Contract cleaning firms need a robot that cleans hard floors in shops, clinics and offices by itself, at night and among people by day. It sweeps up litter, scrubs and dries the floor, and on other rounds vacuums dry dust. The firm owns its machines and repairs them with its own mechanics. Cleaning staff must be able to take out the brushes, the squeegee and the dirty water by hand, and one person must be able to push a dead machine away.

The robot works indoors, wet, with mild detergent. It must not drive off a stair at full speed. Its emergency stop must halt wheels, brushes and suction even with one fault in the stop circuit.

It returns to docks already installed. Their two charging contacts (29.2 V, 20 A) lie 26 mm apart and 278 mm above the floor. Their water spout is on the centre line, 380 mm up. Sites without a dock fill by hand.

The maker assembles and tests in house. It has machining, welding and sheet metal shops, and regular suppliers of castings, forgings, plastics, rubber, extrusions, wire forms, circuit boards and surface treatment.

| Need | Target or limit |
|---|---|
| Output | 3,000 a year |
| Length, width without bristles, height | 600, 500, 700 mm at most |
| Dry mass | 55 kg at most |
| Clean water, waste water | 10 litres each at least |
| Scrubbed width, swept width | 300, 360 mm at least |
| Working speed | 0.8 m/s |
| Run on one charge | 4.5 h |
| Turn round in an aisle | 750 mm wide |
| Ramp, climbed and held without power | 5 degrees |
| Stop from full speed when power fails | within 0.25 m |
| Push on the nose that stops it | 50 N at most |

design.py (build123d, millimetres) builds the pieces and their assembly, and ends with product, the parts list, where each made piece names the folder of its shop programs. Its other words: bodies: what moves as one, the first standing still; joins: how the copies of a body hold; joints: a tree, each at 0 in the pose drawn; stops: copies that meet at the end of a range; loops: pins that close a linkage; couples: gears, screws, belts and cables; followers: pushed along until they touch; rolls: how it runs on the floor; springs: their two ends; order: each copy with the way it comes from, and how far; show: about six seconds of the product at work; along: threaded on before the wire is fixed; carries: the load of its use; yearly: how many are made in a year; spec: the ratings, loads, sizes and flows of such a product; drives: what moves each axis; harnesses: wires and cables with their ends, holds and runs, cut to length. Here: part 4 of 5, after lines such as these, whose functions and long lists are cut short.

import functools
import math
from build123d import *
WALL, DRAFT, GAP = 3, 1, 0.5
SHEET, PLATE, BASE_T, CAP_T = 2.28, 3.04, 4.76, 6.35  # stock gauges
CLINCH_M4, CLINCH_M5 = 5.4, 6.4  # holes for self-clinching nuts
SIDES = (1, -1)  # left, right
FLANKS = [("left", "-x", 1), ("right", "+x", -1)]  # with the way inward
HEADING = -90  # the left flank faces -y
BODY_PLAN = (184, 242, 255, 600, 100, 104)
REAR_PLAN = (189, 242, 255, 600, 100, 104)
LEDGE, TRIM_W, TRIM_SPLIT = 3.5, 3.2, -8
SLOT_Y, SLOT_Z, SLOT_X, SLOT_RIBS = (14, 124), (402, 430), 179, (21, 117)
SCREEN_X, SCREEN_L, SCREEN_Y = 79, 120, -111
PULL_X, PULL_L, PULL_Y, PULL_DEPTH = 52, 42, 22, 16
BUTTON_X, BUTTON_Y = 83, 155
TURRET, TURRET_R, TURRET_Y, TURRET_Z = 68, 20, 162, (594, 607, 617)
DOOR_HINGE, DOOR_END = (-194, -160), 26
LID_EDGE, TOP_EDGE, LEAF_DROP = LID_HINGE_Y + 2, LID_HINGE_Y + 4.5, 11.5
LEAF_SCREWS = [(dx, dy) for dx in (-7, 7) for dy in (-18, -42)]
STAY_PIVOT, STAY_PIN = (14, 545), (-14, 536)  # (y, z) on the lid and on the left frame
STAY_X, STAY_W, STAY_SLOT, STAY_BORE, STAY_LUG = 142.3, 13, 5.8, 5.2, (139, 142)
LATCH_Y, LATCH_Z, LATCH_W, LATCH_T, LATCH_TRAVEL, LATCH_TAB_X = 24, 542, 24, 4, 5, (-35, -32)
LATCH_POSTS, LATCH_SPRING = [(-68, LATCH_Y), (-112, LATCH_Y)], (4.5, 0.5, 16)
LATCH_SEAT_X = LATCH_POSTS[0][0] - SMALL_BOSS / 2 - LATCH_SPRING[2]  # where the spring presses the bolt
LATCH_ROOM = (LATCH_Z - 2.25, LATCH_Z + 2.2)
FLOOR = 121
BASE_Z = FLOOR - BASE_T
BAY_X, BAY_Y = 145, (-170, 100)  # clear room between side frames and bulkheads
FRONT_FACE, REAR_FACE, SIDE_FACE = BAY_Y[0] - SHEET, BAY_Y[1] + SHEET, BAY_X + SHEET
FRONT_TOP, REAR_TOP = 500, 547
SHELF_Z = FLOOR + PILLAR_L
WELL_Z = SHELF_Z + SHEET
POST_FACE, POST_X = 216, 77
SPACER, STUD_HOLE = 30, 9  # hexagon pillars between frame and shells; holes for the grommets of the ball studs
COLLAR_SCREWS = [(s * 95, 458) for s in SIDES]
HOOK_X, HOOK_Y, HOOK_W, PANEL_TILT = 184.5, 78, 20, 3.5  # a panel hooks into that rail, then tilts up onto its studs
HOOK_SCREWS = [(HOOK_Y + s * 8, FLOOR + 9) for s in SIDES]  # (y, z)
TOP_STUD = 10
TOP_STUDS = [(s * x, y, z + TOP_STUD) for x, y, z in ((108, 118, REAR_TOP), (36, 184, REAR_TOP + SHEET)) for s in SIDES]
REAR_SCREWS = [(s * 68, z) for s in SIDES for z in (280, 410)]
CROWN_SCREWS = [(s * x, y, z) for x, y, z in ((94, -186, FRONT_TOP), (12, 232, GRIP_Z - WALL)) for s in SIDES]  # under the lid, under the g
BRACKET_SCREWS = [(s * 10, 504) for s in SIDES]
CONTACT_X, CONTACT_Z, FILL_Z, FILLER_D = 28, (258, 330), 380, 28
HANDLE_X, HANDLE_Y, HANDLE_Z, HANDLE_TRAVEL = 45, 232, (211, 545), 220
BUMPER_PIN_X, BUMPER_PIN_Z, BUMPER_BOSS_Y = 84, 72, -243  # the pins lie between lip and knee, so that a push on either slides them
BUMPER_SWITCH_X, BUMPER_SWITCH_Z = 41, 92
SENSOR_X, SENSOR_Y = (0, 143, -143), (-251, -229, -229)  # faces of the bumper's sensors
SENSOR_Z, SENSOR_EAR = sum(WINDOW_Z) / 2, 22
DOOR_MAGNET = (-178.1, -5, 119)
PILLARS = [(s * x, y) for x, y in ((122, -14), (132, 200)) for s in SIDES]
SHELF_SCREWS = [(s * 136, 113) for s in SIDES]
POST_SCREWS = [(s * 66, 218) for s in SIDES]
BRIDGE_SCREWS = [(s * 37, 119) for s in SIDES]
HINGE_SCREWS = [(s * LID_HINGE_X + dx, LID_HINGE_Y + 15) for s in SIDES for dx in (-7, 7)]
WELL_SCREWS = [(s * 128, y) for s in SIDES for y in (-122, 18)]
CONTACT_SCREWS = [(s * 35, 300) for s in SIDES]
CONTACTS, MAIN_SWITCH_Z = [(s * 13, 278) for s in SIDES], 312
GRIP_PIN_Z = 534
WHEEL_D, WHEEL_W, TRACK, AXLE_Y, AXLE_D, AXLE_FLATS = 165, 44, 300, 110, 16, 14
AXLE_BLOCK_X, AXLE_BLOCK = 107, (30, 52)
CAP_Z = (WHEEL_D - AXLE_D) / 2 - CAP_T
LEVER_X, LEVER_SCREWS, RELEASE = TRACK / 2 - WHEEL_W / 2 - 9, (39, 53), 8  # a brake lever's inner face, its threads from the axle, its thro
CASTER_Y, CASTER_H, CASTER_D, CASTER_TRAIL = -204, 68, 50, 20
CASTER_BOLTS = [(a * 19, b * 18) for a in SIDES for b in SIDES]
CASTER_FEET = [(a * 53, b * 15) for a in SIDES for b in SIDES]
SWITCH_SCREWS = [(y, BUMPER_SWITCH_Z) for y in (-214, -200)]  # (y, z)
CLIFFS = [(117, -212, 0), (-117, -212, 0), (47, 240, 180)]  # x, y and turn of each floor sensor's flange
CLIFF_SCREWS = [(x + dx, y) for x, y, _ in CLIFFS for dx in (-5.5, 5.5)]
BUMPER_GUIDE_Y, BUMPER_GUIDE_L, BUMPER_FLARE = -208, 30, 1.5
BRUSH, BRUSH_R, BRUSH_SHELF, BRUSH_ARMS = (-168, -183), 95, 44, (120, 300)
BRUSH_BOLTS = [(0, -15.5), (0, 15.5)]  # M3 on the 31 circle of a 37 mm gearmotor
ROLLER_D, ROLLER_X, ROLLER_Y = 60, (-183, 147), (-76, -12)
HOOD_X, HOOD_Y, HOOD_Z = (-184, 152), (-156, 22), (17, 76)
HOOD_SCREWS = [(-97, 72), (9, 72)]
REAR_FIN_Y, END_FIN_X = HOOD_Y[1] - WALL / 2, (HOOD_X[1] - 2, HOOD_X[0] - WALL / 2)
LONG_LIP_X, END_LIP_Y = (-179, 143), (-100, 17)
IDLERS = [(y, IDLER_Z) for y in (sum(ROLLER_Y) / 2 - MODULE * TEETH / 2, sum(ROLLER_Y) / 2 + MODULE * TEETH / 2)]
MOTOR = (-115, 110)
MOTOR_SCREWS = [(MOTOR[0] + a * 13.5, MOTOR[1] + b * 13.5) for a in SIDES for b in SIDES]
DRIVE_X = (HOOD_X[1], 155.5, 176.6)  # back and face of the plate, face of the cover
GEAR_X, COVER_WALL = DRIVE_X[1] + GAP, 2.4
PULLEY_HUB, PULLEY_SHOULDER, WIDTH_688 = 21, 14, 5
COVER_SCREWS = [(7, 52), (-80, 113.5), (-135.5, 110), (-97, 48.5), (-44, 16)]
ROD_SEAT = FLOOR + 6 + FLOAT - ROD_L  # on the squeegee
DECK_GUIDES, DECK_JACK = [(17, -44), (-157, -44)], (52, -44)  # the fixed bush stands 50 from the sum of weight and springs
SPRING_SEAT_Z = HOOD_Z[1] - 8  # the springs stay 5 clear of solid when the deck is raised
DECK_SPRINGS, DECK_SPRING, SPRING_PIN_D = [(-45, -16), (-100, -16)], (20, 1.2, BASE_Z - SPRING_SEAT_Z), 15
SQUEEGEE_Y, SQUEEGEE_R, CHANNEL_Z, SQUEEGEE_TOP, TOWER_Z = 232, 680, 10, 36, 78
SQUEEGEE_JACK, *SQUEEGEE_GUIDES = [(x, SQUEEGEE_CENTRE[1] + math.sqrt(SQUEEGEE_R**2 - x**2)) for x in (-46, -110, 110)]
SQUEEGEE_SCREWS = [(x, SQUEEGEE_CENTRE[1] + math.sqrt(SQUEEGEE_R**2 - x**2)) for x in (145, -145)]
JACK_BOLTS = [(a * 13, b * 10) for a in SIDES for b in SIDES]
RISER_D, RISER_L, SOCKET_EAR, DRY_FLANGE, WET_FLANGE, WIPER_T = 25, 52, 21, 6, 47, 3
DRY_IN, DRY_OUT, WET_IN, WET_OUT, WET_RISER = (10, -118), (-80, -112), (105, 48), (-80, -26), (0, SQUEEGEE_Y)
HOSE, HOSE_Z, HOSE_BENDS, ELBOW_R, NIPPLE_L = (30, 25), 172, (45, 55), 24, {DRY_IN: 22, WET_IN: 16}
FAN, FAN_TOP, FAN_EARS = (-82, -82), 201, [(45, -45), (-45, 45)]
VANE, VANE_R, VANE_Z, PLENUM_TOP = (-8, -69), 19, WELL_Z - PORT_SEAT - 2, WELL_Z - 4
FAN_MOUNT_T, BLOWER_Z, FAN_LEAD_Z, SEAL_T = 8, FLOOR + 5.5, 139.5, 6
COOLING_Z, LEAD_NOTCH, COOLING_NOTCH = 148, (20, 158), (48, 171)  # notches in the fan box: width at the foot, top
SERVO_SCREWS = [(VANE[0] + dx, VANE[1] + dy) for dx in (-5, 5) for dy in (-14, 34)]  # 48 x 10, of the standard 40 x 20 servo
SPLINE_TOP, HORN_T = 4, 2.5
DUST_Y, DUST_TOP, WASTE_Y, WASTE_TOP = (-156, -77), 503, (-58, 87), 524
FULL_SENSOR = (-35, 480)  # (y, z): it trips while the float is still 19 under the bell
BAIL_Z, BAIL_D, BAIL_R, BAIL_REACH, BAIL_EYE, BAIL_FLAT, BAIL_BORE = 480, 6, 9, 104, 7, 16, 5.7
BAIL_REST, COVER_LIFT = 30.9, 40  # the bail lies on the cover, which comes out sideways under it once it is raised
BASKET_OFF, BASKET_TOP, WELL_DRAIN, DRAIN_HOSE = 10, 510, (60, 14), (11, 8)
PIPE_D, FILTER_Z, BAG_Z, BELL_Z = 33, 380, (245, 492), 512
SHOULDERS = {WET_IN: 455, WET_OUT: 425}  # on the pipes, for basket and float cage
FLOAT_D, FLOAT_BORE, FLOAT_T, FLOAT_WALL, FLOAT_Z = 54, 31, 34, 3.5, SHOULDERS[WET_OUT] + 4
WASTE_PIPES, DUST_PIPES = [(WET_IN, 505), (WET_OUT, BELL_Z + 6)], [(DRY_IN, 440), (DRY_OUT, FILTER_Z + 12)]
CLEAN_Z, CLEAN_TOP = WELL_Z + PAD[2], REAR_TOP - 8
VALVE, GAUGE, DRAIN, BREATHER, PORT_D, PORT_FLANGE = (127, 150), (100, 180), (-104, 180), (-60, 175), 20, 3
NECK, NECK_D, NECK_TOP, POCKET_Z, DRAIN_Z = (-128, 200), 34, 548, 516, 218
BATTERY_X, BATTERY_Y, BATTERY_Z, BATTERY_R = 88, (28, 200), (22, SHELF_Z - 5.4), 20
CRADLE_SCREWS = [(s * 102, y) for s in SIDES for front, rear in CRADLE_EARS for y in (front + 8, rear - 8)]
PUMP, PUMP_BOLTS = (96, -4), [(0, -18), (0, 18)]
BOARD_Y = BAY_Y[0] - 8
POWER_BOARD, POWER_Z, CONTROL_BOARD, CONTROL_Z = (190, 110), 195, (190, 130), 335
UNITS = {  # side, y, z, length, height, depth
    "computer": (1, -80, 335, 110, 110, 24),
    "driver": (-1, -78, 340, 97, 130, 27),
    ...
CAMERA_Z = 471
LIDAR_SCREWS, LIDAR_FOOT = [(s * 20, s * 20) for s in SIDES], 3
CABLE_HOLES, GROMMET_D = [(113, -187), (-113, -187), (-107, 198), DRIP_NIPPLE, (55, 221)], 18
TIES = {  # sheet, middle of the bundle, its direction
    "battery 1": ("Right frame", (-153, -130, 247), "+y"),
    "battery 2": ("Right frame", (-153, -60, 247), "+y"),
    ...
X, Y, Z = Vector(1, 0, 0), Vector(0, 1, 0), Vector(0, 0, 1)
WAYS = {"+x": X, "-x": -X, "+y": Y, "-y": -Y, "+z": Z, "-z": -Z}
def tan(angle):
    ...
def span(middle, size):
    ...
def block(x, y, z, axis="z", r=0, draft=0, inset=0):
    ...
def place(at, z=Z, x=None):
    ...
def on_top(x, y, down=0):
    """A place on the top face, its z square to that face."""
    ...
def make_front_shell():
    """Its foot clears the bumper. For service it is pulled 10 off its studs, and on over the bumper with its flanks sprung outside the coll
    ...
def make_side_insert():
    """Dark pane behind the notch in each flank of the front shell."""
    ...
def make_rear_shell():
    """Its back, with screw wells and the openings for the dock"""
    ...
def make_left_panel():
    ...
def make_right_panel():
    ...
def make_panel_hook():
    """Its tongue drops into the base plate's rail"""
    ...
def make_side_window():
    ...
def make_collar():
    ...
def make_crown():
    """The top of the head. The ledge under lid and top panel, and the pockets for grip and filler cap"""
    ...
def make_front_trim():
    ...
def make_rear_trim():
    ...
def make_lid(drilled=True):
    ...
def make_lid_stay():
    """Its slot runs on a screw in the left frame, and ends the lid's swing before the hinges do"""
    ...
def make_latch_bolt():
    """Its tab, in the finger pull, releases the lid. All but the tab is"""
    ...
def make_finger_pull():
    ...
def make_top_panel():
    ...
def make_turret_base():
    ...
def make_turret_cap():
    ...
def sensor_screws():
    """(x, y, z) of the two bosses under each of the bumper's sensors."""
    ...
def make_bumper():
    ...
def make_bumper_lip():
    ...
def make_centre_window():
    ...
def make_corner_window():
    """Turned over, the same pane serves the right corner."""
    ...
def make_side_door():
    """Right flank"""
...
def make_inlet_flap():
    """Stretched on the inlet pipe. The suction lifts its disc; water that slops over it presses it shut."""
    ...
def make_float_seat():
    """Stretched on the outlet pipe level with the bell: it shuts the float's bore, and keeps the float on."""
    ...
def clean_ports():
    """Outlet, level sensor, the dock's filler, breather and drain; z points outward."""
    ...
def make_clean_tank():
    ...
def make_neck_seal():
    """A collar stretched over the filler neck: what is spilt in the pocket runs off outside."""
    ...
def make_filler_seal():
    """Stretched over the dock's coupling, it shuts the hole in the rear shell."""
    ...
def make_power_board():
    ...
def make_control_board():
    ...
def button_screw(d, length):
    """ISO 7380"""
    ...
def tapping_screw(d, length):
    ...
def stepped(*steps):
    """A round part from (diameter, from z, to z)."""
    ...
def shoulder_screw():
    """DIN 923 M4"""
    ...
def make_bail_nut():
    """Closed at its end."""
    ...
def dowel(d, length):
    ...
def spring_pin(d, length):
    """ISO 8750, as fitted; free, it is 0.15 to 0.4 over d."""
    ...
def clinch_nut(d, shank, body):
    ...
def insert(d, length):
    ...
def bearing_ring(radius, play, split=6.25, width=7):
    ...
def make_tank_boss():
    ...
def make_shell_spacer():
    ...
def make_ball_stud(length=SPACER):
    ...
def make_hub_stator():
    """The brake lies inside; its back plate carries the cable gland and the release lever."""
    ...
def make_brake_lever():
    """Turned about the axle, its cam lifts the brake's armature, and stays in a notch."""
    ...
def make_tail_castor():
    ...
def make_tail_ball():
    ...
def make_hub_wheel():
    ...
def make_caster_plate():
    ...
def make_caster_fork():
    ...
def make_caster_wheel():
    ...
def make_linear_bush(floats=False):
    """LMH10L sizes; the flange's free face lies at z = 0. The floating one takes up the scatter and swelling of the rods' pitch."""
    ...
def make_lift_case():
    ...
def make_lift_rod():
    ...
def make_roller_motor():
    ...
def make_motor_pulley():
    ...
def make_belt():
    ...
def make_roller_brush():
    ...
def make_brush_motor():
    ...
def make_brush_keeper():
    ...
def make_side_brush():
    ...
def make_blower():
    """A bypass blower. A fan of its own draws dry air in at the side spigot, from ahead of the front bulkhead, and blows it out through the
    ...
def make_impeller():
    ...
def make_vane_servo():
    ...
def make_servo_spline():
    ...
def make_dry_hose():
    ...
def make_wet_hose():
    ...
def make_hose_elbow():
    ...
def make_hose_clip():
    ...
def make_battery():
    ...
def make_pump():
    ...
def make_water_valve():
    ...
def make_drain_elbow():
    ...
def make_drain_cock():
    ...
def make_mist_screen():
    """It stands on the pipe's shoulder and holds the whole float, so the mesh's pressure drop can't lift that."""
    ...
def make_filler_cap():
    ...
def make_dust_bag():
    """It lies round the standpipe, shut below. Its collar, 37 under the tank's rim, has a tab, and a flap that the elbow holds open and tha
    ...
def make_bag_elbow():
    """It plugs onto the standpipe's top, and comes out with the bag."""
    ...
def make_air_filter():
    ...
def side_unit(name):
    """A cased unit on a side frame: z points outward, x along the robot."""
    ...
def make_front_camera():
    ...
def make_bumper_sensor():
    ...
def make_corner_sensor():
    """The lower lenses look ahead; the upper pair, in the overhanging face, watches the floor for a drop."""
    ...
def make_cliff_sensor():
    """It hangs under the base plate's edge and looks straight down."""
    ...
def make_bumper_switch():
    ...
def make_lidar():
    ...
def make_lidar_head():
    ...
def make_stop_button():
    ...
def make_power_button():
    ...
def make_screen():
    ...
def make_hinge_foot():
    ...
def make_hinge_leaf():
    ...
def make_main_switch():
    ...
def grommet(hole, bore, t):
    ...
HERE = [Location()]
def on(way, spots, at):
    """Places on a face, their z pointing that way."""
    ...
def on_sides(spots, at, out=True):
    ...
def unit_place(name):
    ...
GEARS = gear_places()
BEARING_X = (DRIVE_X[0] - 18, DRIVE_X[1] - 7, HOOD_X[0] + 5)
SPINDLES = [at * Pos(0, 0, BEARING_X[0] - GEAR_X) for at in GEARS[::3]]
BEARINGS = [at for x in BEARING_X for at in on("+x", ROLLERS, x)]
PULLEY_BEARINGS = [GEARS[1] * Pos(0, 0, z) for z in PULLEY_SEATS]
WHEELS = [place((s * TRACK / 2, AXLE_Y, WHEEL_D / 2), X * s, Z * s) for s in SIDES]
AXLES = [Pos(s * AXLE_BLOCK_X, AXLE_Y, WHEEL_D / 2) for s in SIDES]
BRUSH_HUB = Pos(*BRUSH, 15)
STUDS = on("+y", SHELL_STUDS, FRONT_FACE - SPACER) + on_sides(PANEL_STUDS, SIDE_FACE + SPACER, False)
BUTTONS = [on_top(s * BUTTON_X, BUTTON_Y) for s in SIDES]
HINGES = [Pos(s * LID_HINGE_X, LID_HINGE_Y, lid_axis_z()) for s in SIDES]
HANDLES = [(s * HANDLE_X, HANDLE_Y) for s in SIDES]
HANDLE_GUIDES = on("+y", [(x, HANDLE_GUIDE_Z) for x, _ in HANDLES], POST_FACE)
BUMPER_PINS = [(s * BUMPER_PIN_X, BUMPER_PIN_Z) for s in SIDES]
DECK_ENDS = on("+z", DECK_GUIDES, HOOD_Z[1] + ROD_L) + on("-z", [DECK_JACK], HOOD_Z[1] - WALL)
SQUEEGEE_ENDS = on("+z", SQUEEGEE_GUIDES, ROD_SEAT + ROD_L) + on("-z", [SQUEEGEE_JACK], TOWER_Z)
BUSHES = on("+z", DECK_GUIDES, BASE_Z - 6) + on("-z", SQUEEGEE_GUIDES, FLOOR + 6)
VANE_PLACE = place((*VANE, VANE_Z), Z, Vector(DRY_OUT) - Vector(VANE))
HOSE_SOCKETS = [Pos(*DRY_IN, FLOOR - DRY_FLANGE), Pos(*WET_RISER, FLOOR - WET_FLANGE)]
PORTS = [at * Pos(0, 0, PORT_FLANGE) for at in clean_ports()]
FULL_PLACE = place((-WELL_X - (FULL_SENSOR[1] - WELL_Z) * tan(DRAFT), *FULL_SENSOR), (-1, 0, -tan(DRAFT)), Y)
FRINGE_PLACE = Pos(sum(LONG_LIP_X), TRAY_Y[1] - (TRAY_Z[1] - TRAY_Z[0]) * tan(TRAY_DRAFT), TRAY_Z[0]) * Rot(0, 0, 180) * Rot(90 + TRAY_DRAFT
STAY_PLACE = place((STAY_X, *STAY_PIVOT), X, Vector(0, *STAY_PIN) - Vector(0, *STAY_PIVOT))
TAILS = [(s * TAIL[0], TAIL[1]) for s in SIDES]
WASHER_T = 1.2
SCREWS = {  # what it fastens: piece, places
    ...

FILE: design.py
    "shelf": ("Screw M4x8", on("+z", SHELF_SCREWS, WELL_Z + SHEET)),
    "post foot": ("Screw M4x8", on("+y", POST_SCREWS, POST_FACE)),
    "post top": ("Screw M4x8", on("+z", BRIDGE_SCREWS, REAR_TOP + SHEET)),
    "crown bracket": ("Screw M4x8", on("+y", BRACKET_SCREWS, POST_FACE + SHEET)),
    "hinge feet": ("Screw M4x8", on("+z", HINGE_SCREWS, REAR_TOP + 2)),
    "well": ("Screw M4x8", on("+z", WELL_SCREWS, WELL_Z + WALL)),
    "contact carrier": ("Screw M4x8", on("+y", CONTACT_SCREWS, POST_FACE + WALL)),
    "contacts": ("Screw M4x6", on("-y", CONTACTS, BODY_PLAN[2] - 8)),
    "rear shell": ("Screw M4x8", on("+y", REAR_SCREWS, POST_FACE + WALL)),
    "crown": ("Screw M4x8", [Pos(x, y, z + WALL) for x, y, z in CROWN_SCREWS]),
    "actuators": ("Screw M3x8", on("-z", around(DECK_JACK, JACK_BOLTS) + around(SQUEEGEE_JACK, JACK_BOLTS), BASE_Z)),
    "pump": ("Screw M3x8", on("-z", around(PUMP, PUMP_BOLTS), BASE_Z)),
    "vane": ("Screw M3x8", on("+z", [VANE], FAN_TOP + SPLINE_TOP + HORN_T)),
    "brush motor": ("Screw M3x6", on("-z", around(BRUSH, BRUSH_BOLTS), BRUSH_SHELF - SHEET)),
    "boards": ("Screw M3x6", on("-y", standoff_spots(), BOARD_Y - 1.6)),
    "left units": ("Screw M3x6", on("-x", [at for unit in UNITS if UNITS[unit][0] > 0 for at in unit_screws(unit)], BAY_X)),
    "right units": ("Screw M3x6", on("+x", [at for unit in UNITS if UNITS[unit][0] < 0 for at in unit_screws(unit)], -BAY_X)),
    "camera": ("Screw M3x6", on("+y", [(s * 22.5, CAMERA_Z) for s in SIDES], BAY_Y[0])),
    "lidar": ("Screw M3x6", on("+z", around((0, TURRET_Y), LIDAR_SCREWS), REAR_TOP + SHEET + LIDAR_FOOT)),
    "cliff sensors": ("Screw M3x6", on("-z", CLIFF_SCREWS, BASE_Z - 2)),
    "switches": ("Screw M3x16", on_sides(SWITCH_SCREWS, BUMPER_SWITCH_X + 6)),
    "caster": ("Screw M5x8", on("-z", around((0, CASTER_Y), CASTER_BOLTS), CASTER_H - 2.5)),
    "cradle": ("Screw M5x8", on("-z", CRADLE_SCREWS, BASE_Z - SHEET)),
    "caster bracket": ("Screw M4x8", on("-z", around((0, CASTER_Y), CASTER_FEET), BASE_Z - PLATE)),
    "deck rods": ("Screw M5x12", on("-z", DECK_GUIDES, HOOD_Z[1] - WALL)),
    "squeegee rods": ("Screw M5x12", on("-z", SQUEEGEE_GUIDES, SQUEEGEE_TOP - WALL)),
    "deck ends": ("Screw M5x12", [at * Pos(0, 0, WASHER_T) for at in DECK_ENDS]),
    "squeegee ends": ("Screw M5x12", [at * Pos(0, 0, WASHER_T) for at in SQUEEGEE_ENDS]),
    "axle blocks": ("Screw M6x16", on("+z", axle_bolts(), FLOOR)),
    "axle caps": ("Screw M6x16", on("-z", axle_bolts(), CAP_Z)),
    "tail castors": ("Screw M6x16", on("+z", TAILS, CAP_Z + CAP_T)),
    **{f"{side} pedal": ("Screw M3x6", on(way, [(AXLE_Y - y, WHEEL_D / 2) for y in LEVER_SCREWS], s * (LEVER_X - PLATE))) for side, way, s in FLANKS},
    "pillar feet": ("Screw M6x16", on("-z", PILLARS, BASE_Z)),
    "front pillars": ("Screw M6x16", on("+z", PILLARS[:2], WELL_Z)),
    "rear pillars": ("Screw M6x16", on("+z", PILLARS[2:], WELL_Z)),
    "drive plate": ("Tapping screw 4.2", on("+x", HOOD_SCREWS, DRIVE_X[1])),
    "drive cover": ("Tapping screw 2.9", on("+x", COVER_SCREWS, DRIVE_X[2] - 2.8)),
    "servo": ("Tapping screw 2.9", on("-z", SERVO_SCREWS, FAN_TOP - 12.5)),
    "hinge leaves": ("Tapping screw 2.9", [hinge * at for hinge in HINGES for at in on("-z", LEAF_SCREWS, -LEAF_DROP - 2)]),
    "latch": ("Tapping screw 2.9", on("-z", LATCH_POSTS, LATCH_ROOM[0] - 0.8)),
    "sensors": ("Tapping screw 2.9", [place((x, y + 2, z), Y) for x, y, z in sensor_screws()]),
    **{f"{side} hook": ("Tapping screw 2.9", on(way, HOOK_SCREWS, s * (HOOK_X - SHEET))) for side, way, s in FLANKS},
    "carrier": ("Thumb screw", on("-x", HOOD_SCREWS, HOOD_X[0] - WALL)),
    "squeegee body": ("Thumb screw", on("+z", SQUEEGEE_SCREWS, SQUEEGEE_TOP)),
}


def nut_places(use, grip, which=slice(None)):
    """The places of the nuts for a set of screws that clamp grip onto a sheet."""
    return [at * Pos(0, 0, -grip - SHEET) * Rot(180, 0, 0) for at in SCREWS[use][1][which]]


LEFT, RIGHT = slice(2), slice(2, 4)
NUTS = {  # self-clinching, M4: sheet, places
    "Front bulkhead": nut_places("crown", WALL)[:2],
    "Crown bracket": nut_places("crown", WALL)[2:],
    "Rear bulkhead": nut_places("post top", SHEET) + nut_places("hinge feet", 2),
    **{name: nut_places("front corners", SHEET, side) + nut_places("rear corners", SHEET, side) + nut_places("well", WALL, side) for name, side in (("Left frame", LEFT), ("Right frame", RIGHT))},
    "Tank shelf": nut_places("shelf", SHEET) + nut_places("post foot", SHEET),
    "Rear post": nut_places("handle guides", WALL) + nut_places("contact carrier", WALL) + nut_places("rear shell", WALL) + nut_places("crown bracket", SHEET),
}
JACKS = {  # on bought units: copy, plug, mouth, way out, row
    "battery": ("Battery-1", "XT90", (-BATTERY_X, 58, 203), "-x", "+z"),
    "battery data": ("Battery-1", "JST XH 2", (-BATTERY_X, 58, 178), "-x", "+z"),
    "driver": ("Wheel driver-1", "XT30", (-158, -126.5, 300), "-y", "+z"),
    "driver data": ("Wheel driver-1", "JST XH 3", (-158, -126.5, 350), "-y", "+z"),
    "right phases": ("Wheel driver-1", "Mini-Fit 2x6", (-158, -29.5, 318), "+y", "+z"),
    "left phases": ("Wheel driver-1", "Mini-Fit 2x7", (-158, -29.5, 352), "+y", "+z"),
    "computer": ("Computer-1", "Micro-Fit 2x2", (157, -135, 372), "-y", "+z"),
    **{f"usb {n}": ("Computer-1", "USB-C", (157, -140 + 18 * n, 390), "+z", "+y") for n in (1, 2, 3, 4)},
    "audio": ("Computer-1", "JST PH 2", (153, -25, 350), "+y", "+z"),
    "speaker": ("Speaker-1", "JST PH 2", (153, 48, 445), "-z", "+y"),
    "front camera": ("Front camera-1", "USB-C", (45, -184, CAMERA_Z), "+x", "+z"),
    "left camera": ("Side camera-1", "USB-C", (159, 22, 416), "-y", "+z"),
    "right camera": ("Side camera-2", "USB-C", (-159, 22, 416), "-y", "+z"),
    "screen": ("Touchscreen-1", "USB-C", (54, -56.2, 536.8), "+y", "+x"),
    "lidar": ("Lidar-1", "JST PH 4", (0, TURRET_Y + 27, 557), "+y", "+x"),
    "stop": ("Stop button-1", "JST PH 4", (-BUTTON_X, BUTTON_Y + 10, 555), "+y", "+x"),
    "key": ("Power button-1", "JST PH 4", (BUTTON_X, BUTTON_Y + 10, 555), "+y", "+x"),
    "side brush": ("Side brush motor-1", "JST PH 5", (BRUSH[0], BRUSH[1] - 17, 101), "-y", "+x"),
    "left switch": ("Bumper switch-1", "JST PH 2", (BUMPER_SWITCH_X, -192, BUMPER_SWITCH_Z), "+y", "+z"),
    "right switch": ("Bumper switch-2", "JST PH 2", (-BUMPER_SWITCH_X, -192, BUMPER_SWITCH_Z), "+y", "+z"),
    "laser": ("Line laser-1", "JST PH 4", (0, SENSOR_Y[0] + 10, SENSOR_Z), "+y", "+z"),
    "left range": ("Corner sensor-1", "JST PH 4", (SENSOR_X[1], SENSOR_Y[1] + 10, SENSOR_Z), "+y", "+z"),
    "right range": ("Corner sensor-2", "JST PH 4", (SENSOR_X[2], SENSOR_Y[2] + 10, SENSOR_Z), "+y", "+z"),
    **{f"{name} cliff": (f"Cliff sensor-{n}", "JST PH 3", (x, y + (10 if turn else -10), BASE_Z - 11), "-y" if turn else "+y", "+x") for n, name, (x, y, turn) in zip((1, 2, 3), ("left", "right", "tail"), CLIFFS)},
    "deck lift": ("Lift actuator-1", "JST XH 5", (DECK_JACK[0] + 18, DECK_JACK[1] + 6, 196), "+x", "+z"),
    "squeegee lift": ("Lift actuator-2", "JST XH 5", (SQUEEGEE_JACK[0] + 18, SQUEEGEE_JACK[1] + 6, 196), "+x", "+z"),
    "servo": ("Vane servo-1", "JST PH 3", (VANE[0] + 10, VANE[1], 172), "+x", "+z"),
    "pump": ("Water pump-1", "JST XH 2", (PUMP[0], PUMP[1] + 16, 152), "+z", "+x"),
    "valve": ("Water valve-1", "JST XH 2", (VALVE[0] + 13, VALVE[1] + 4, 205), "+x", "+z"),
    "level": ("Level sensor-1", "JST PH 3", (GAUGE[0] + 11, GAUGE[1], CLEAN_Z - 21), "+x", "+y"),
    "full": ("Full sensor-1", "JST GH 3", (FULL_PLACE.position.X - 3.6, FULL_SENSOR[0] + 15, FULL_SENSOR[1]), "+y", "+z"),
    "handle": ("Handle sensor-1", "JST GH 3", (HANDLE_X, POST_FACE + 3.6, 243), "-z", "+x"),
}


def jack_size(plug):
    """Width, height and depth of a socket's mouth."""
    fixed = {"XT90": (21, 10, 3), "XT30": (10.2, 5.2, 6), "USB-C": (8.4, 2.6, 6.5)}
    rows = {"JST GH": (1.25, 1.2, 4.2, 3), "JST PH": (2, 1.8, 4.5, 4.5), "JST XH": (2.5, 2.3, 5.7, 5), "Micro-Fit": (3, 0.9, 6.9, 6), "Mini-Fit": (4.2, 1.2, 9.6, 9)}
    if plug in fixed:
        return fixed[plug]
    pitch, ends, height, depth = rows[plug.rpartition(" ")[0]]
    return pitch * int(plug[-1]) + ends, height, depth


def screw_places(piece):
    return [at for kind, places in SCREWS.values() if kind == piece for at in places]


def named(piece, *numbers):
    return [f"{piece}-{n}" for n in numbers]


def screws(*uses):
    """The copies' names."""
    names, counts = [], {}
    for use, (piece, places) in SCREWS.items():
        first = counts.get(piece, 1)
        counts[piece] = first + len(places)
        names += named(piece, *range(first, counts[piece])) if use in uses else []
    return names


def copies(shape, places=HERE, jacks=None):
    for copy, plug, at, out, row in JACKS.values():
        if copy == f"{jacks}-1":
            mouth, (width, height, depth) = places[0].inverse() * place(at, WAYS[out], WAYS[row]), jack_size(plug)
            shape = shape + mouth * block(span(0, width + 2), span(0, height + 2), (0, -depth - 1)) - mouth * block(span(0, width), span(0, height), (1, -depth))
    return [Rot(0, 0, HEADING) * at * shape for at in places]


if __name__ == "__main__":
    assembly = Compound(children=[
        *copies(make_base_plate()),  # Base plate
        *copies(make_front_bulkhead()),  # Front bulkhead
        *copies(make_rear_bulkhead()),  # Rear bulkhead
        *copies(make_left_frame()),  # Left frame
        *copies(make_right_frame()),  # Right frame
        *copies(make_tank_shelf()),  # Tank shelf
        *copies(make_rear_post()),  # Rear post
        *copies(make_crown_bracket()),  # Crown bracket
        *copies(clinch_nut(4, CLINCH_M4, 7.9), sum(NUTS.values(), [])),  # Clinch nut M4
        *copies(clinch_nut(5, CLINCH_M5, 8.7), on("+z", around((0, CASTER_Y), CASTER_BOLTS), CASTER_H + PLATE)),  # Clinch nut M5
        *copies(make_pillar(), on("+z", PILLARS, FLOOR)),  # Pillar
        *copies(grommet(GROMMET_D, GROMMET_D - 3, BASE_T), on("+z", CABLE_HOLES, BASE_Z)),  # Grommet
        *copies(make_front_shell()),  # Front shell
        *copies(make_side_insert(), [place((s * (BODY_PLAN[0] - WALL - 42 * tan(DRAFT)), -42, 293), (-s, tan(DRAFT), 0), (tan(DRAFT), s, 0)) for s in SIDES]),  # Side insert

        *copies(make_rear_shell()),  # Rear shell
        *copies(make_left_panel()),  # Left panel
        *copies(make_right_panel()),  # Right panel
        *copies(make_side_window(), on_sides([(sum(SLOT_Y) / 2, sum(SLOT_Z) / 2)], SLOT_X - 2.5, False)),  # Side window
        *copies(make_panel_hook(), on_sides([(HOOK_Y, HOOK_SCREWS[0][1])], HOOK_X, False)),  # Panel hook
        *copies(make_collar()),  # Collar
        *copies(make_shell_spacer(), on("+y", COLLAR_SCREWS, FRONT_FACE - SPACER)),  # Shell spacer
        *copies(make_ball_stud(), STUDS),  # Ball stud
        *copies(make_ball_stud(TOP_STUD), [place(at, -Z) for at in TOP_STUDS]),  # Top stud
        *copies(grommet(STUD_HOLE, 5.5, SHEET), [at * Pos(0, 0, SPACER) for at in STUDS] + [place(at, -Z) * Pos(0, 0, TOP_STUD) for at in TOP_STUDS]),  # Stud grommet
        *copies(make_crown()),  # Crown
        *copies(make_front_trim()),  # Front trim
        *copies(make_rear_trim()),  # Rear trim
        *copies(make_top_panel()),  # Top panel
        *copies(make_lid()),  # Lid
        *copies(make_finger_pull(), [on_top(0, PULL_Y)]),  # Finger pull
        *copies(make_lid_stay(), [STAY_PLACE]),  # Lid stay
        *copies(stepped((8, -1.5, 0), (5, 0, 5.8), (4, 5.8, 6.55), (5, 6.55, 7.8)), on("+x", [STAY_PIVOT], STAY_LUG[0])),  # Stay pin
        *copies(coil(9, 2.5, 0.7) - block(span(0, 3.3), (0, 6), (0, 1)), on("+x", [STAY_PIVOT], STAY_LUG[0] + 5.82)),  # Stay clip
        *copies(make_latch_bolt()),  # Latch bolt
        *copies(make_latch_spring(), on("+x", [(LATCH_Y, LATCH_Z)], LATCH_SEAT_X)),  # Latch spring
        *copies(coil(9, 2.9, 0.8), on("-z", LATCH_POSTS, LATCH_ROOM[0])),  # Latch washer
        *copies(make_screen(), [on_top(0, SCREEN_Y)], jacks="Touchscreen"),  # Touchscreen
        *copies(make_hinge_foot(), HINGES),  # Hinge foot
        *copies(make_hinge_leaf(), HINGES),  # Hinge leaf
        *copies(block(span(0, 19), span(0, 19), (0, -3.6), r=2, draft=20) - block(span(0, 20), span(0, 4), (-1, -2.6)), [on_top(*TIES["screen 4"][1][:2], WALL), Pos(*TIES["hubs 3"][1][:2], BASE_Z) * Rot(0, 0, 90)]),  # Tie mount
        *copies(make_turret_base()),  # Turret base
        *copies(make_turret_cap()),  # Turret cap
        *copies(make_lidar(), [Pos(0, TURRET_Y, REAR_TOP + SHEET)], jacks="Lidar"),  # Lidar
        *copies(make_lidar_head(), [Pos(0, TURRET_Y, TURRET_Z[0])]),  # Lidar head
        *copies(make_power_button(), [BUTTONS[0]], jacks="Power button"),  # Power button
        *copies(make_stop_button(), [BUTTONS[1]], jacks="Stop button"),  # Stop button
        *copies(coil(29, 3.5, 4), [at * Pos(0, 0, -LEDGE - 4.02) for at in BUTTONS]),  # Button nut
        *copies(make_left_skirt()),  # Left skirt
        *copies(make_right_skirt()),  # Right skirt
        *copies(make_bumper()),  # Bumper
        *copies(make_bumper_lip()),  # Bumper lip
        *copies(make_centre_window()),  # Centre window
        *copies(make_corner_window(), HERE + [Pos(0, 0, 2 * SENSOR_Z) * Rot(0, 180, 0)]),  # Corner window
        *copies(make_bumper_sensor(), [Pos(SENSOR_X[0], SENSOR_Y[0], SENSOR_Z)], jacks="Line laser"),  # Line laser
        *copies(make_corner_sensor(), on("+z", list(zip(SENSOR_X, SENSOR_Y))[1:], SENSOR_Z), jacks="Corner sensor"),  # Corner sensor
        *copies(make_cliff_sensor(), [Pos(x, y, BASE_Z) * Rot(0, 0, turn) for x, y, turn in CLIFFS], jacks="Cliff sensor"),  # Cliff sensor
        *copies(make_bumper_guide(), on("-z", [(x, BUMPER_GUIDE_Y) for x, _ in BUMPER_PINS], BASE_Z)),  # Bumper guide
        *copies(make_bumper_spring(), on("+y", BUMPER_PINS, BUMPER_BOSS_Y)),  # Bumper spring
        *copies(stepped((6, -11, 0), (8, 0, 50), (13, 50, 55.5)), on("+y", BUMPER_PINS, BUMPER_BOSS_Y)),  # Shoulder screw
        *copies(insert(6, 8), on("+y", BUMPER_PINS, BUMPER_BOSS_Y)),  # Insert M6
        *copies(make_bumper_switch(), [Pos(s * BUMPER_SWITCH_X, 0) for s in SIDES], jacks="Bumper switch"),  # Bumper switch
        *copies(stepped((5, 0, 17)), on("+y", [(s * BUMPER_SWITCH_X, BUMPER_SWITCH_Z) for s in SIDES], BUMPER_BOSS_Y)),  # Switch plunger
        *copies(make_side_door()),  # Side door
        *copies(spring_pin(3, 50), [Pos(*DOOR_HINGE, 52)]),  # Door pin
        *copies(stepped((5.95, 0, 3)), on("-x", [DOOR_MAGNET[1:]], DOOR_MAGNET[0]) + [BRUSH_HUB]),  # Magnet
        *copies(make_axle_block(), AXLES),  # Axle block
        *copies(make_axle_cap(), [Pos(AXLE_BLOCK_X, AXLE_Y, CAP_Z), Pos(-AXLE_BLOCK_X, AXLE_Y, CAP_Z + CAP_T) * Rot(0, 180, 0)]),  # Axle cap
        *copies(make_tail_castor(), on("+z", TAILS, 0)),  # Tail castor
        *copies(make_tail_ball(), on("+z", TAILS, 0)),  # Tail ball
        *copies(make_hub_stator(), WHEELS),  # Hub stator
        *copies(make_hub_wheel(), WHEELS),  # Drive wheel
        *copies(make_brake_lever(), WHEELS),  # Brake lever
        *copies(make_left_pedal()),  # Left pedal
        *copies(make_right_pedal()),  # Right pedal
        *copies(make_caster_bracket(), [Pos(0, CASTER_Y)]),  # Caster bracket
        *copies(make_caster_plate(), [Pos(0, CASTER_Y)]),  # Caster plate
        *copies(make_caster_fork(), [Pos(0, CASTER_Y)]),  # Caster fork
        *copies(make_caster_wheel(), on("+x", [(CASTER_Y + CASTER_TRAIL, CASTER_D / 2)], 0)),  # Caster wheel
        *copies(make_brush_bracket(), [Pos(*BRUSH)]),  # Brush bracket
        *copies(make_brush_motor(), [Pos(*BRUSH, BRUSH_SHELF)], jacks="Side brush motor"),  # Side brush motor
        *copies(stepped((6, -20, 10)), [Pos(*BRUSH, BRUSH_SHELF)]),  # Side brush shaft
        *copies(make_brush_hub(), [BRUSH_HUB]),  # Brush hub
        *copies(stepped((3, -4, 0)), [BRUSH_HUB * place((0, 7, 19), Y)]),  # Hub set screw
        *copies(make_side_brush(), [BRUSH_HUB * Pos(0, 0, -15)]),  # Side brush
        *copies(make_brush_keeper(), [BRUSH_HUB * Pos(0, 0, -15)]),  # Brush keeper
        *copies(make_hood()),  # Hood
        *copies(make_drip_bar()),  # Drip bar
        *copies(make_drive_plate()),  # Drive plate
        *copies(make_drive_gasket(), on("+x", [(0, 0)], DRIVE_X[1])),  # Drive gasket
        *copies(make_drive_cover()),  # Drive cover
        *copies(make_roller_gear(), [GEARS[0], GEARS[3], GEARS[2]]),  # Roller gear
        *copies(make_pulley_gear(), [GEARS[1]]),  # Pulley gear
        *copies(bearing_ring(4, 0, 5.3, WIDTH_688), PULLEY_BEARINGS),  # Pulley inner ring
        *copies(bearing_ring(8, 0.03, 5.3, WIDTH_688), PULLEY_BEARINGS),  # Pulley outer ring
        *copies(dowel(8, 20), on("+x", IDLERS, DRIVE_X[0])),  # Idler pin
        *copies(make_spindle(), SPINDLES),  # Spindle
        *copies(spring_pin(4, 24), [at * place((-12, 0, spindle_holes()[0][0]), X) for at in SPINDLES]),  # Dog pin
        *copies(spring_pin(3, 14), [at * place((-7, 0, spindle_holes()[1][0]), X) for at in SPINDLES]),  # Gear pin
        *copies(bearing_ring(4, 0), BEARINGS),  # Bearing inner ring
        *copies(bearing_ring(11, 0.03), BEARINGS),  # Bearing outer ring
        *copies(make_roller_motor(), on("+x", [MOTOR], DRIVE_X[0])),  # Roller motor
        *copies(stepped((6, -20, 20)), on("+x", [MOTOR], DRIVE_X[0])),  # Roller motor shaft
        *copies(make_motor_pulley(), on("+x", [MOTOR], GEAR_X)),  # Motor pulley
        *copies(stepped((3, -6, 0)), [place((GEAR_X + 4.5, MOTOR[0], MOTOR[1] + 9), Z)]),  # Pulley set screw
        *copies(make_belt()),  # Toothed belt
        *copies(make_roller_brush(), [at * Pos(0, 0, ROLLER_X[0] - BEARING_X[0]) for at in SPINDLES]),  # Roller brush
        *copies(make_roller_carrier()),  # Roller carrier
        *copies(make_debris_tray()),  # Debris tray
        *copies(make_front_lip(), [FRINGE_PLACE]),  # Front lip
        *copies(make_rear_lip(), on("+x", [(REAR_FIN_Y, 0)], LONG_LIP_X[0])),  # Rear lip
        *copies(make_end_lip(), on("-y", [(x, 0) for x in END_FIN_X], END_LIP_Y[1])),  # End lip
        *copies(make_deck_spring(), on("+z", DECK_SPRINGS, SPRING_SEAT_Z)),  # Deck spring
        *copies(insert(3, 4), on("-x", HOOD_SCREWS, HOOD_X[0]) + on("+z", SQUEEGEE_SCREWS, SQUEEGEE_TOP - WALL)),  # Insert M3
        *copies(make_guide_rod(), on("+z", DECK_GUIDES, HOOD_Z[1]) + on("+z", SQUEEGEE_GUIDES, ROD_SEAT)),  # Guide rod
        *copies(make_linear_bush(), BUSHES[::2]),  # Linear bush
        *copies(make_linear_bush(floats=True), BUSHES[1::2]),  # Floating bush
        *copies(coil(15, 4.85, WASHER_T), DECK_ENDS + SQUEEGEE_ENDS),  # Stop washer
        *copies(make_lift_case(), on("+z", [DECK_JACK, SQUEEGEE_JACK], FLOOR), jacks="Lift actuator"),  # Lift actuator
        *copies(make_lift_rod(), [Pos(*DECK_JACK, HOOD_Z[1] - WALL), Pos(*SQUEEGEE_JACK, TOWER_Z)]),  # Lift rod
        *copies(make_riser(), [Pos(*DRY_IN, HOOD_Z[1]), Pos(*WET_RISER, SQUEEGEE_TOP)]),  # Riser
        *copies(make_dry_socket(), [HOSE_SOCKETS[0]]),  # Dry socket
        *copies(make_wet_socket(), [HOSE_SOCKETS[1]]),  # Wet socket
        *copies(make_wiper(), [at * Pos(0, 0, -WIPER_T) for at in HOSE_SOCKETS]),  # Wiper
        *copies(make_squeegee_shell()),  # Squeegee shell
        *copies(make_squeegee_body()),  # Squeegee body
        *copies(make_front_strip()),  # Front strip
        *copies(make_rear_strip()),  # Rear strip
        *copies(make_squeegee_spring(), on("+z", SQUEEGEE_GUIDES, SQUEEGEE_TOP)),  # Squeegee spring
        *copies(make_dry_hose()),  # Dry hose
        *copies(make_wet_hose()),  # Wet hose
        *copies(make_hose_elbow()),  # Hose elbow
        *copies(make_hose_clip(), [Pos(*WET_RISER, FLOOR + 11), Pos(*WET_IN, WELL_Z - 13) * Rot(0, 0, -90)]),  # Hose clip
        *copies(make_fan_box()),  # Fan box
        *copies(make_cable_seal(), on("-x", [(FAN[1] - 15, FAN_LEAD_Z)], FAN[0] - 47)),  # Cable seal
        *copies(make_hose_seal(), on("-y", [(FAN[0], COOLING_Z)], FAN[1] - 47.5)),  # Hose seal
        *copies(coil(HOSE[0], 2.5, FAN[1] - 41 - BAY_Y[0]), on("+y", [(FAN[0], COOLING_Z)], BAY_Y[0])),  # Cooling hose
        *copies(make_fan_mount(), [Pos(*FAN, FLOOR), Pos(*FAN, FAN_TOP - WALL - FAN_MOUNT_T)]),  # Fan mount
        *copies(make_blower(), [Pos(*FAN, BLOWER_Z)]),  # Blower
        *copies(make_impeller(), [Pos(*FAN, BLOWER_Z)]),  # Impeller
        *copies(make_plenum()),  # Plenum
        *copies(make_plenum_gasket(), [Pos(0, 0, WELL_Z - SEAL_T)]),  # Plenum gasket
        *copies(make_vane_servo(), [Pos(*VANE, FAN_TOP)], jacks="Vane servo"),  # Vane servo
        *copies(make_servo_spline(), [VANE_PLACE * Pos(0, 0, FAN_TOP - VANE_Z)]),  # Servo spline
        *copies(make_vane(), [VANE_PLACE]),  # Vane
        *copies(make_vane_pad(), [Pos(*DRY_OUT, VANE_Z)]),  # Vane pad
        *copies(make_tank_well()),  # Tank well
        *copies(make_port_seal(), on("+z", [DRY_IN, DRY_OUT, WET_IN, WET_OUT], WELL_Z + WALL)),  # Port seal
        *copies(coil(DRAIN_HOSE[0], 1.5, WELL_Z - BASE_Z + 1), [Pos(*WELL_DRAIN, BASE_Z - 2)]),  # Drain hose
        *copies(make_waste_tank()),  # Waste tank
        *copies(make_waste_cover()),  # Waste cover
        *copies(make_waste_gasket(), [Pos(0, 0, WASTE_TOP - 1)]),  # Waste gasket
        *copies(make_strainer_basket(), [Pos(*WET_IN, SHOULDERS[WET_IN])]),  # Strainer basket
        *copies(make_inlet_flap(), [Pos(*WET_IN, WASTE_PIPES[0][1])]),  # Inlet flap
        *copies(make_overflow_float(), [Pos(*WET_OUT, FLOAT_Z)]),  # Overflow float
        *copies(make_float_cap(), [Pos(*WET_OUT, FLOAT_Z + FLOAT_T - FLOAT_WALL)]),  # Float cap
        *copies(make_float_seat(), [Pos(*WET_OUT, BELL_Z)]),  # Float seat
        *copies(make_mist_screen(), [Pos(*WET_OUT, SHOULDERS[WET_OUT])]),  # Mist screen
        *copies(make_bail(), [Pos(0, 0, BAIL_Z) * Rot(0, -BAIL_REST, 0)]),  # Bail
        *copies(block(span(0, 30), span(0, 20), (0, 7), r=3), [FULL_PLACE], jacks="Full sensor"),  # Full sensor
        *copies(make_dust_tank()),  # Dust tank
        *copies(make_dust_cover()),  # Dust cover
        *copies(make_dust_gasket(), [Pos(0, 0, DUST_TOP - 1)]),  # Dust gasket
        *copies(make_dust_bag()),  # Dust bag
        *copies(make_bag_elbow()),  # Bag elbow
        *copies(make_air_filter(), [Pos(*DRY_OUT, FILTER_Z)]),  # Air filter
        *copies(make_filter_cover(), [Pos(*DRY_OUT, DUST_TOP + 5)]),  # Filter cover
        *copies(make_clean_tank()),  # Clean tank
        *copies(make_tank_boss(), clean_ports()),  # Tank boss
        *copies(make_water_valve(), PORTS[:1], jacks="Water valve"),  # Water valve
        *copies(stepped((16, -9, 0), (FILLER_D, 0, 47)) - stepped((11, -9, 47)), PORTS[2:3]),  # Filler
        *copies(make_filler_seal(), on("-y", [(0, FILL_Z)], REAR_PLAN[2] - WALL + 0.4)),  # Filler seal
        *copies(stepped((14, -28, -9), (16, -9, 0), (22, 0, 7)), PORTS[3:4]),  # Breather
        *copies(make_drain_elbow(), PORTS[4:]),  # Drain elbow
        *copies(make_drain_cock(), [place((DRAIN[0], DRAIN[1] + 12, DRAIN_Z), Y, -X)]),  # Drain cock
        *copies(make_neck_seal(), [Pos(*NECK, POCKET_Z)]),  # Neck seal
        *copies(make_filler_cap(), [Pos(*NECK, NECK_TOP)]),  # Filler cap
        *copies(stepped((16, -9, 0), (22, 0, 24)), PORTS[1:2], jacks="Level sensor"),  # Level sensor
        *copies(make_pump(), [Pos(*PUMP, FLOOR)], jacks="Water pump"),  # Water pump
        *copies(make_rubber_pad(), on("+z", [(-90, 145), (50, 145), (0, 186)], WELL_Z)),  # Rubber pad
        *copies(make_battery_pad(), on("-z", [(0, 135), (0, 178)], SHELF_Z)),  # Battery pad
        *copies(make_tank_pad(), on("-z", [(0, TURRET_Y)], REAR_TOP)),  # Tank pad
        *copies(make_battery(), jacks="Battery"),  # Battery
        *copies(make_battery_cradle()),  # Battery cradle
        *copies(make_contact_carrier()),  # Contact carrier
        *copies(make_charging_contact(), on("+y", CONTACTS, BODY_PLAN[2])),  # Charging contact
        *copies(coil(15, 3.5, 1.3), on("-y", CONTACTS, BODY_PLAN[2] - WALL)),  # Contact ring
        *copies(make_main_switch(), on("+y", [(0, MAIN_SWITCH_Z)], BODY_PLAN[2])),  # Main switch
        *copies(make_handle_guide(), HANDLE_GUIDES),  # Handle guide
        *copies(stepped((7, 0, 1.2), (6, 1.2, 7.5)) - stepped((4.05, 2, 7.5)), HANDLE_GUIDES),  # Ball plunger
        *copies(Solid.make_sphere(2), [at * Pos(0, 0, 6.65) for at in HANDLE_GUIDES]),  # Detent ball
        *copies(make_handle_tube(), on("+z", HANDLES, HANDLE_Z[0])),  # Handle tube
        *copies(make_handle_grip()),  # Handle grip
        *copies(spring_pin(3, 22), [place((x - 11, y, HANDLE_Z[0] + handle_holes()[0][0]), X) for x, y in HANDLES] + [place((x, y - 11, GRIP_PIN_Z), Y) for x, y in HANDLES]),  # Handle pin
        *copies(block((-7, 7), (0, 7), (-12, 12), "y", 2), [Pos(HANDLE_X, POST_FACE, 255)], jacks="Handle sensor"),  # Handle sensor
        *copies(make_power_board(), on("-y", [(0, POWER_Z)], BOARD_Y)),  # Power board
        *copies(make_control_board(), on("-y", [(0, CONTROL_Z)], BOARD_Y)),  # Control board
        *copies(coil(4.2, 0.6, 8), on("-y", standoff_spots(), BAY_Y[0])),  # Standoff
        *copies(side_unit("computer"), unit_place("computer"), jacks="Computer"),  # Computer
        *copies(side_unit("driver"), unit_place("driver"), jacks="Wheel driver"),  # Wheel driver
        *copies(side_unit("left camera"), [unit_place("left camera")[0] * Rot(0, 0, 180), *unit_place("right camera")], jacks="Side camera"),  # Side camera
        *copies(side_unit("speaker"), unit_place("speaker"), jacks="Speaker"),  # Speaker
        *copies(make_front_camera(), [Pos(0, FRONT_FACE, CAMERA_Z)], jacks="Front camera"),  # Front camera
        *copies(button_screw(3, 6), screw_places("Screw M3x6")),  # Screw M3x6
        *copies(button_screw(3, 8), screw_places("Screw M3x8")),  # Screw M3x8
        *copies(button_screw(3, 16), screw_places("Screw M3x16")),  # Screw M3x16
        *copies(button_screw(4, 6), screw_places("Screw M4x6")),  # Screw M4x6
        *copies(button_screw(4, 8), screw_places("Screw M4x8")),  # Screw M4x8
        *copies(button_screw(4, 10), screw_places("Screw M4x10")),  # Screw M4x10
        *copies(button_screw(5, 8), screw_places("Screw M5x8")),  # Screw M5x8
        *copies(button_screw(5, 12), screw_places("Screw M5x12")),  # Screw M5x12
        *copies(button_screw(6, 16), screw_places("Screw M6x16")),  # Screw M6x16
        *copies(tapping_screw(4.2, 13), screw_places("Tapping screw 4.2")),  # Tapping screw 4.2
        *copies(tapping_screw(2.9, 9.5), screw_places("Tapping screw 2.9")),  # Tapping screw 2.9
        *copies(shoulder_screw(), screw_places("Skirt screw")),  # Skirt screw
        *copies(shoulder_screw(), screw_places("Bail screw")),  # Bail screw
        *copies(make_bail_nut(), screw_places("Bail screw")),  # Bail nut
        *copies(shoulder_screw(), screw_places("Stay screw")),  # Stay screw
        *copies(stepped((3, -8, 0), (12, 0, 2.5)), screw_places("Thumb screw")),  # Thumb screw
    ])


# =============================== the product ===============================

SHELL, DARK, BLACK, GREY = "#414d63 paint", "#232b38 paint", "black plastic", "grey plastic"
MADE = [  # material, finish, pieces
    ("PC-ABS", SHELL, "Front shell, Rear shell, Left panel, Right panel, Collar, Crown, Bumper, Side door"),
    ("PC-ABS", DARK, "Lid, Top panel"),
    ("ABS", "chrome", "Front trim, Rear trim, Finger pull, Turret base, Turret cap"),
    ("PC", "#0d1016 plastic", "Side insert, Side window, Centre window, Corner window"),
    ("PC V0", BLACK, "Contact carrier"),
    ("PP", "#333d50 plastic", "Left skirt, Right skirt"),
    ("PP", GREY, "Debris tray, Waste tank, Waste cover, Strainer basket, Overflow float, Float cap, Dust tank, Dust cover, Filter cover"),
    ("HDPE", "white plastic", "Clean tank"),
    ("ABS", BLACK, "Fan box, Plenum, Tank well, Dry socket, Wet socket"),
    ("PA6-GF30", BLACK, "Hood, Drip bar, Drive cover, Squeegee shell, Squeegee body, Handle grip, Vane"),
    ("PBT-GF30", BLACK, "Drive plate, Roller carrier"),  # their bearing seats keep their size in the wet
    ("acetal (POM)", "white plastic", "Roller gear, Pulley gear, Bumper guide, Handle guide"),
    ("acetal (POM)", BLACK, "Latch bolt"),
    ("rubber EPDM", "#566178 rubber", "Bumper lip"),
    ("rubber NR", "black rubber", "Front strip, Rear strip"),
    ("rubber EPDM", "black rubber", "Rubber pad, Float seat, Inlet flap, Neck seal, Filler seal, Rear lip, End lip"),
    ("TPE", "black rubber", "Front lip"),  # a PP-based grade of 55 Shore A, which welds to the tray
    ("foam", "black foam", "Plenum gasket, Port seal, Waste gasket, Dust gasket, Wiper, Fan mount, Vane pad, Battery pad, Tank pad, Cable seal, Hose seal, Drive gasket"),
    ("steel DC01", "zinc steel", "Front bulkhead, Rear bulkhead, Left frame, Right frame, Tank shelf, Caster bracket, Brush bracket, Crown bracket, Left pedal, Right pedal, Panel hook"),
    ("steel DC01", "black paint", "Battery cradle"),
    ("structural steel S355", "zinc steel", "Base plate, Rear post, Axle cap, Lid stay"),
    ("aluminium 6063-T6", "anodised aluminium", "Axle block, Handle tube"),
    ("aluminium 6061-T6", "aluminium", "Pillar, Brush hub"),
    ("stainless steel 303", "stainless steel", "Guide rod, Spindle"),
    ("stainless steel 304", "stainless steel", "Riser, Bail, Bumper spring, Deck spring, Squeegee spring, Latch spring"),
    ("brass C360", "nickel", "Charging contact"),
    ("FR4", "green plastic", "Power board, Control board"),
]

def thread(d, pitch, start, end, male=False):
    return {"male": male, "d": d, "pitch": pitch, "from": list(start), "to": list(end)}


def tapped(d, spots, start, end):
    return [thread(d, {3: 0.5, 4: 0.7, 5: 0.8}[d], (*at, start), (*at, end)) for at in spots]


def bought(name, grams, finish=BLACK, material="ABS", threads=(), **words):
    return {"bought": name, "grams": grams, "finish": finish, "material": material, "threads": list(threads), **words}


def unit_threads(name):
    side, y, z = UNITS[name][:3]
    return tapped(3, [(side * (u - y), v - z) for u, v in unit_screws(name)], 0, 7)


STEEL, ALLOY = ("stainless steel", "stainless steel 304"), ("aluminium", "aluminium 6061-T6")
HUB_MOTOR = "6.5 inch brushless hub servo motor 24 V 350 W, 8 N m, 4096-line encoder, spring-applied brake 6 N m with latching hand release, PU tyre, IP65"
CASTER = "swivel castor 50 mm with plate, 60 kg"
TAIL_CASTOR = "spring-loaded ball castor 24 mm, 16 mm acetal ball, 75 to 100 N over 10 mm, 60 kg on its stop"
BRUSH_MOTOR = "37 mm gear motor 24 V 10 W, 30:1, Hall encoder, shaft seal and suppression capacitors"
ROLLER_MOTOR = "57 mm brushless motor 24 V 100 W 3000 rpm with driver and Hall encoder"
ACTUATOR = "linear actuator 24 V 200 N, 50 mm stroke, self-locking lead screw, potentiometer, limit switches, suppressed"
BLOWER = "brushless wet and dry bypass blower motor 24 V 250 W 16 kPa with potted driver, thermal cut-out and speed encoder"
SERVO = "waterproof standard servo 40 x 20, steel gears, 5 V, 2.1 N m, 25-tooth spline, with potentiometer"
LIDAR = "360 degree time-of-flight lidar 25 m, 12 V 3 W, with motor and encoder"
HINGE = "friction torque hinge 0.7 N m"
SWITCH = "sealed plunger limit switch 24 V, 8 mm travel"
SIDE_BRUSH = "two-armed side brush 190 mm, nylon bristles, hub with steel keeper"
PLUNGER = "flanged press-in spring ball plunger 6 x 7.5, 12 N"
PORT_THREAD = [thread(16, 1.5, (0, 0, 0), (0, 0, -9), True)]
TAPPING_STUD = thread(4.2, -1.4, (0, 0, 0), (0, 0, -8.5), True)
BOUGHT = {
    "Hub stator": bought(HUB_MOTOR, 2095, *STEEL),
    "Brake lever": bought(HUB_MOTOR, 5, *STEEL, tapped(3, [(0, y) for y in LEVER_SCREWS], LEVER_X - TRACK / 2, LEVER_X - TRACK / 2 + 3)),
    "Tail castor": bought(TAIL_CASTOR, 70, *STEEL, [thread(6, 1, (0, 0, CAP_Z), (0, 0, CAP_Z - 12))]),
    "Tail ball": bought(TAIL_CASTOR, 15, GREY, "acetal (POM)"),
    "Drive wheel": bought(HUB_MOTOR, 1800, "dark grey plastic", "aluminium A380"),
    "Caster plate": bought(CASTER, 70, *STEEL),
    "Caster fork": bought(CASTER, 80, *STEEL),
    "Caster wheel": bought(CASTER, 50, "dark grey plastic", "PA6"),
    "Side brush motor": bought(BRUSH_MOTOR, 200, *STEEL, tapped(3, BRUSH_BOLTS, 0, 6)),
    "Side brush shaft": bought(BRUSH_MOTOR, 7, *STEEL),
    "Side brush": bought(SIDE_BRUSH, 25, BLACK, "PA6"),
    "Brush keeper": bought(SIDE_BRUSH, 0.9, "zinc steel", "mild steel S235"),
    "Roller motor": bought(ROLLER_MOTOR, 750, *ALLOY, tapped(4, [(y - MOTOR[0], z - MOTOR[1]) for y, z in MOTOR_SCREWS], 0, -8)),
    "Roller motor shaft": bought(ROLLER_MOTOR, 10, *STEEL),
    "Motor pulley": bought("pulley HTD 3M, 16 teeth, for a 9 mm belt, bore 6", 8, *ALLOY, [thread(3, 0.5, (0, 9, 4.5), (0, 3, 4.5))]),
    "Toothed belt": bought("toothed belt HTD 261-3M-9, 3 mm pitch", 6, "black rubber", "rubber CR"),
    "Roller brush": bought("roller brush 60 x 330, nylon bristles on a PP core, slotted hub and stub axle", 280, BLACK, "PP"),
    "Lift actuator": bought(ACTUATOR, 260, *ALLOY, tapped(3, JACK_BOLTS, 0, 8)),
    "Lift rod": bought(ACTUATOR, 38, *STEEL, tapped(5, [(0, 0)], 0, 14)),
    "Linear bush": bought("flanged polymer linear bearing, 10 mm, LMH10L size", 35, GREY, "acetal (POM)"),
    "Floating bush": bought("flanged polymer linear bearing, 10 mm, LMH10L size, floating 1.2 each way", 35, GREY, "acetal (POM)"),
    "Contact ring": bought("push-on retaining ring for 8 mm, stainless", 0.4, *STEEL),
    **{f"{use} screw": bought("shoulder screw DIN 923 M4 x 3, A2, nylon patch lock", 2.2, *STEEL, [thread(4, 0.7, (0, 0, 0), (0, 0, -6), True)]) for use in ("Skirt", "Stay", "Bail")},
    "Bail nut": bought("knurled closed-end rivet nut M4, A2, watertight", 1.8, *STEEL, tapped(4, [(0, 0)], 0, -9)),
    "Stop washer": bought("washer ISO 7093 M5, A2", 1.4, *STEEL),
    "Latch washer": bought("washer ISO 7093 M3, A2", 0.35, *STEEL),
    "Blower": bought(BLOWER, 520, *ALLOY),
    "Impeller": bought(BLOWER, 40, *ALLOY),
    "Vane servo": bought(SERVO, 60),
    "Servo spline": bought(SERVO, 3, *STEEL, tapped(3, [(0, 0)], SPLINE_TOP, SPLINE_TOP - 7)),
    "Dry hose": bought("ribbed PU suction hose, 25 bore, with cuffs", 15, "grey rubber", "TPU"),
    "Wet hose": bought("wire-ribbed PU suction hose, 25 bore, least bend radius 30", 70, "grey rubber", "TPU"),
    "Hose elbow": bought("moulded 90 degree hose cuff, 25 bore", 22, "grey rubber", "TPU"),
    "Bag elbow": bought("moulded 90 degree hose cuff, 25 bore, socket 29", 22, "grey rubber", "TPU"),
    "Cooling hose": bought("PU hose, 25 bore", 12, "grey rubber", "TPU"),
    "Drain hose": bought("PU hose 11 x 8", 6, "grey rubber", "TPU"),
    "Hose clip": bought("spring band hose clip 30 mm", 5, *STEEL),
    "Mist screen": bought("push-on float cage 61 x 100 with floor and demister mesh, PP", 20, GREY, "PP"),
    "Dust bag": bought("nonwoven dust bag with side collar and shutter flap", 35, "white fabric", "fabric"),
    "Air filter": bought("pleated filter cartridge H13, 63 x 120", 70, "white plastic", "PP"),
    "Water pump": bought("diaphragm dosing pump 24 V 5 W, 30 to 200 mL/min, suppressed", 110, BLACK, "PP", tapped(3, PUMP_BOLTS, 0, 7)),
    "Water valve": bought("solenoid water valve 24 V 4 W, normally closed, with strainer and sealing ring", 80, BLACK, "PP", PORT_THREAD),
    "Filler": bought("fill coupling with check valve and sealing ring", 25, BLACK, "PP", PORT_THREAD),
    "Breather": bought("float vent valve that shuts on water, with sealing ring", 8, BLACK, "PP", PORT_THREAD),
    "Drain elbow": bought("push-in swivel elbow M16 x 1.5 to 12 mm, with sealing ring", 12, BLACK, "PP", PORT_THREAD),
    "Drain cock": bought("ball cock with a 12 mm push-in stem", 14, BLACK, "PP"),
    "Filler cap": bought("push-on rubber cap for 34 mm, with pull tab", 11, "black rubber", "rubber EPDM"),
    "Full sensor": bought("self-adhesive capacitive level sensor 5 V, senses through 15 mm of plastic", 6),
    "Tank boss": bought("spin-weld tank fitting M16 x 1.5", 2, "white plastic", "HDPE", [thread(16, 1.5, (0, 0, PORT_FLANGE), (0, 0, -7))]),
    "Level sensor": bought("hydrostatic level sensor 5 V, with sealing ring", 18, threads=PORT_THREAD),
    "Handle sensor": bought("self-adhesive flat inductive sensor 5 V", 4),
    "Battery": bought("NMC lithium-ion battery 25.2 V 60 Ah, 7 cells in series, charged at 29.2 V, with BMS protection, thermistor and 40 A fuse, IP65 case", 9000, "#2c5aa0 plastic"),
    "Computer": bought("fanless navigation computer 12 V 20 W with inertial unit, Wi-Fi and 4G", 420, *ALLOY, unit_threads("computer")),
    "Wheel driver": bought("dual hub motor servo driver 24 V, 2 x 16 A, CAN, two brake outputs", 400, *ALLOY, unit_threads("driver")),
    "Side camera": bought("side depth camera USB 5 V 2 W", 60, threads=unit_threads("left camera")),
    "Speaker": bought("boxed speaker 4 ohm 3 W", 25, threads=unit_threads("speaker")),
    "Front camera": bought("twin-lens colour and depth camera 1920 x 1080, USB 5 V 3 W", 130, "#1c222d plastic", threads=[thread(3, 0.5, (s * 22.5, 0, 0), (s * 22.5, -7, 0)) for s in SIDES]),
    "Line laser": bought("line laser obstacle sensor 5 V", 12),
    "Corner sensor": bought("twin time-of-flight range sensor 5 V, level beam and floor beam with drop output", 12),
    "Cliff sensor": bought("sealed optical cliff sensor 5 V", 6),
    "Bumper switch": bought(SWITCH, 15),
    "Switch plunger": bought(SWITCH, 1, GREY, "acetal (POM)"),
    "Lidar": bought(LIDAR, 130),
    "Lidar head": bought(LIDAR, 35),
    "Touchscreen": bought("7 inch touchscreen with cover glass, USB 5 V 3 W", 230, "#262f3d paint", "glass"),
    "Stop button": bought("low emergency stop button 22 mm, latching, 2 NC, 24 V", 25, "#e0323c plastic", threads=[thread(22, 1, (0, 0, 0), (0, 0, -14), True)]),
    "Power button": bought("flush push button 22 mm with 5 V ring light", 20, "#39445a plastic", threads=[thread(22, 1, (0, 0, 0), (0, 0, -14), True)]),
    "Button nut": bought("panel nut M22 x 1", 2, threads=[thread(22, 1, (0, 0, 0), (0, 0, 4))]),
    "Hinge foot": bought(HINGE, 14, DARK, "stainless steel 304"),
    "Hinge leaf": bought(HINGE, 10, DARK, "stainless steel 304"),
    "Shell spacer": bought("hexagon spacer 30 mm, M4 inside, self-tapping 4.2 stud", 9, "zinc steel", "mild steel S235", [TAPPING_STUD, *tapped(4, [(0, 0)], SPACER, SPACER - 10)]),
    "Ball stud": bought("hexagon ball stud 7 mm, self-tapping 4.2 stud", 15, "zinc steel", "mild steel S235", [TAPPING_STUD]),
    "Top stud": bought("short hexagon ball stud 7 mm, self-tapping 4.2 stud", 6, "zinc steel", "mild steel S235", [TAPPING_STUD]),
    "Stud grommet": bought("rubber snap grommet for a 7 mm ball stud, 40 N pull-out", 0.5, "black rubber", "rubber EPDM"),
    "Shoulder screw": bought("shoulder screw ISO 7379 8 x M6 x 50, A2, nylon patch lock", 27, *STEEL, [thread(6, 1, (0, 0, 0), (0, 0, -11), True)]),
    "Thumb screw": bought("knurled thumb screw DIN 653 M3 x 8, A2", 2.6, *STEEL, [thread(3, 0.5, (0, 0, 0), (0, 0, -8), True)]),
    "Ball plunger": bought(PLUNGER, 1, *STEEL),
    "Detent ball": bought(PLUNGER, 0.3, *STEEL),
    "Tie mount": bought("self-adhesive cable tie mount 19 x 19", 1),
    "Grommet": bought("rubber grommet for an 18 mm hole", 1, "black rubber", "rubber EPDM"),
    "Main switch": bought("sealed snap-in rocker switch 21 x 15 with silicone boot, IP65, 30 V 6 A", 6),
    "Bearing inner ring": {"bought": "BEARING 608"},  # ordered stainless and sealed, S608-2RS
    "Bearing outer ring": {"bought": "BEARING 608"},
    "Pulley inner ring": {"bought": "BEARING 688"},  # likewise, S688-2RS
    "Pulley outer ring": {"bought": "BEARING 688"},
    "Clinch nut M4": {"bought": "CLINCH M4"},
    "Clinch nut M5": {"bought": "CLINCH M5"},
    "Standoff": {"bought": "STANDOFF M3x8"},
    "Insert M3": {"bought": "INSERT M3x4"},
    "Insert M6": {"bought": "INSERT M6x8"},
    "Magnet": {"bought": "MAGNET 6x3"},
    "Hub set screw": {"bought": "ISO4026 M3x4"},
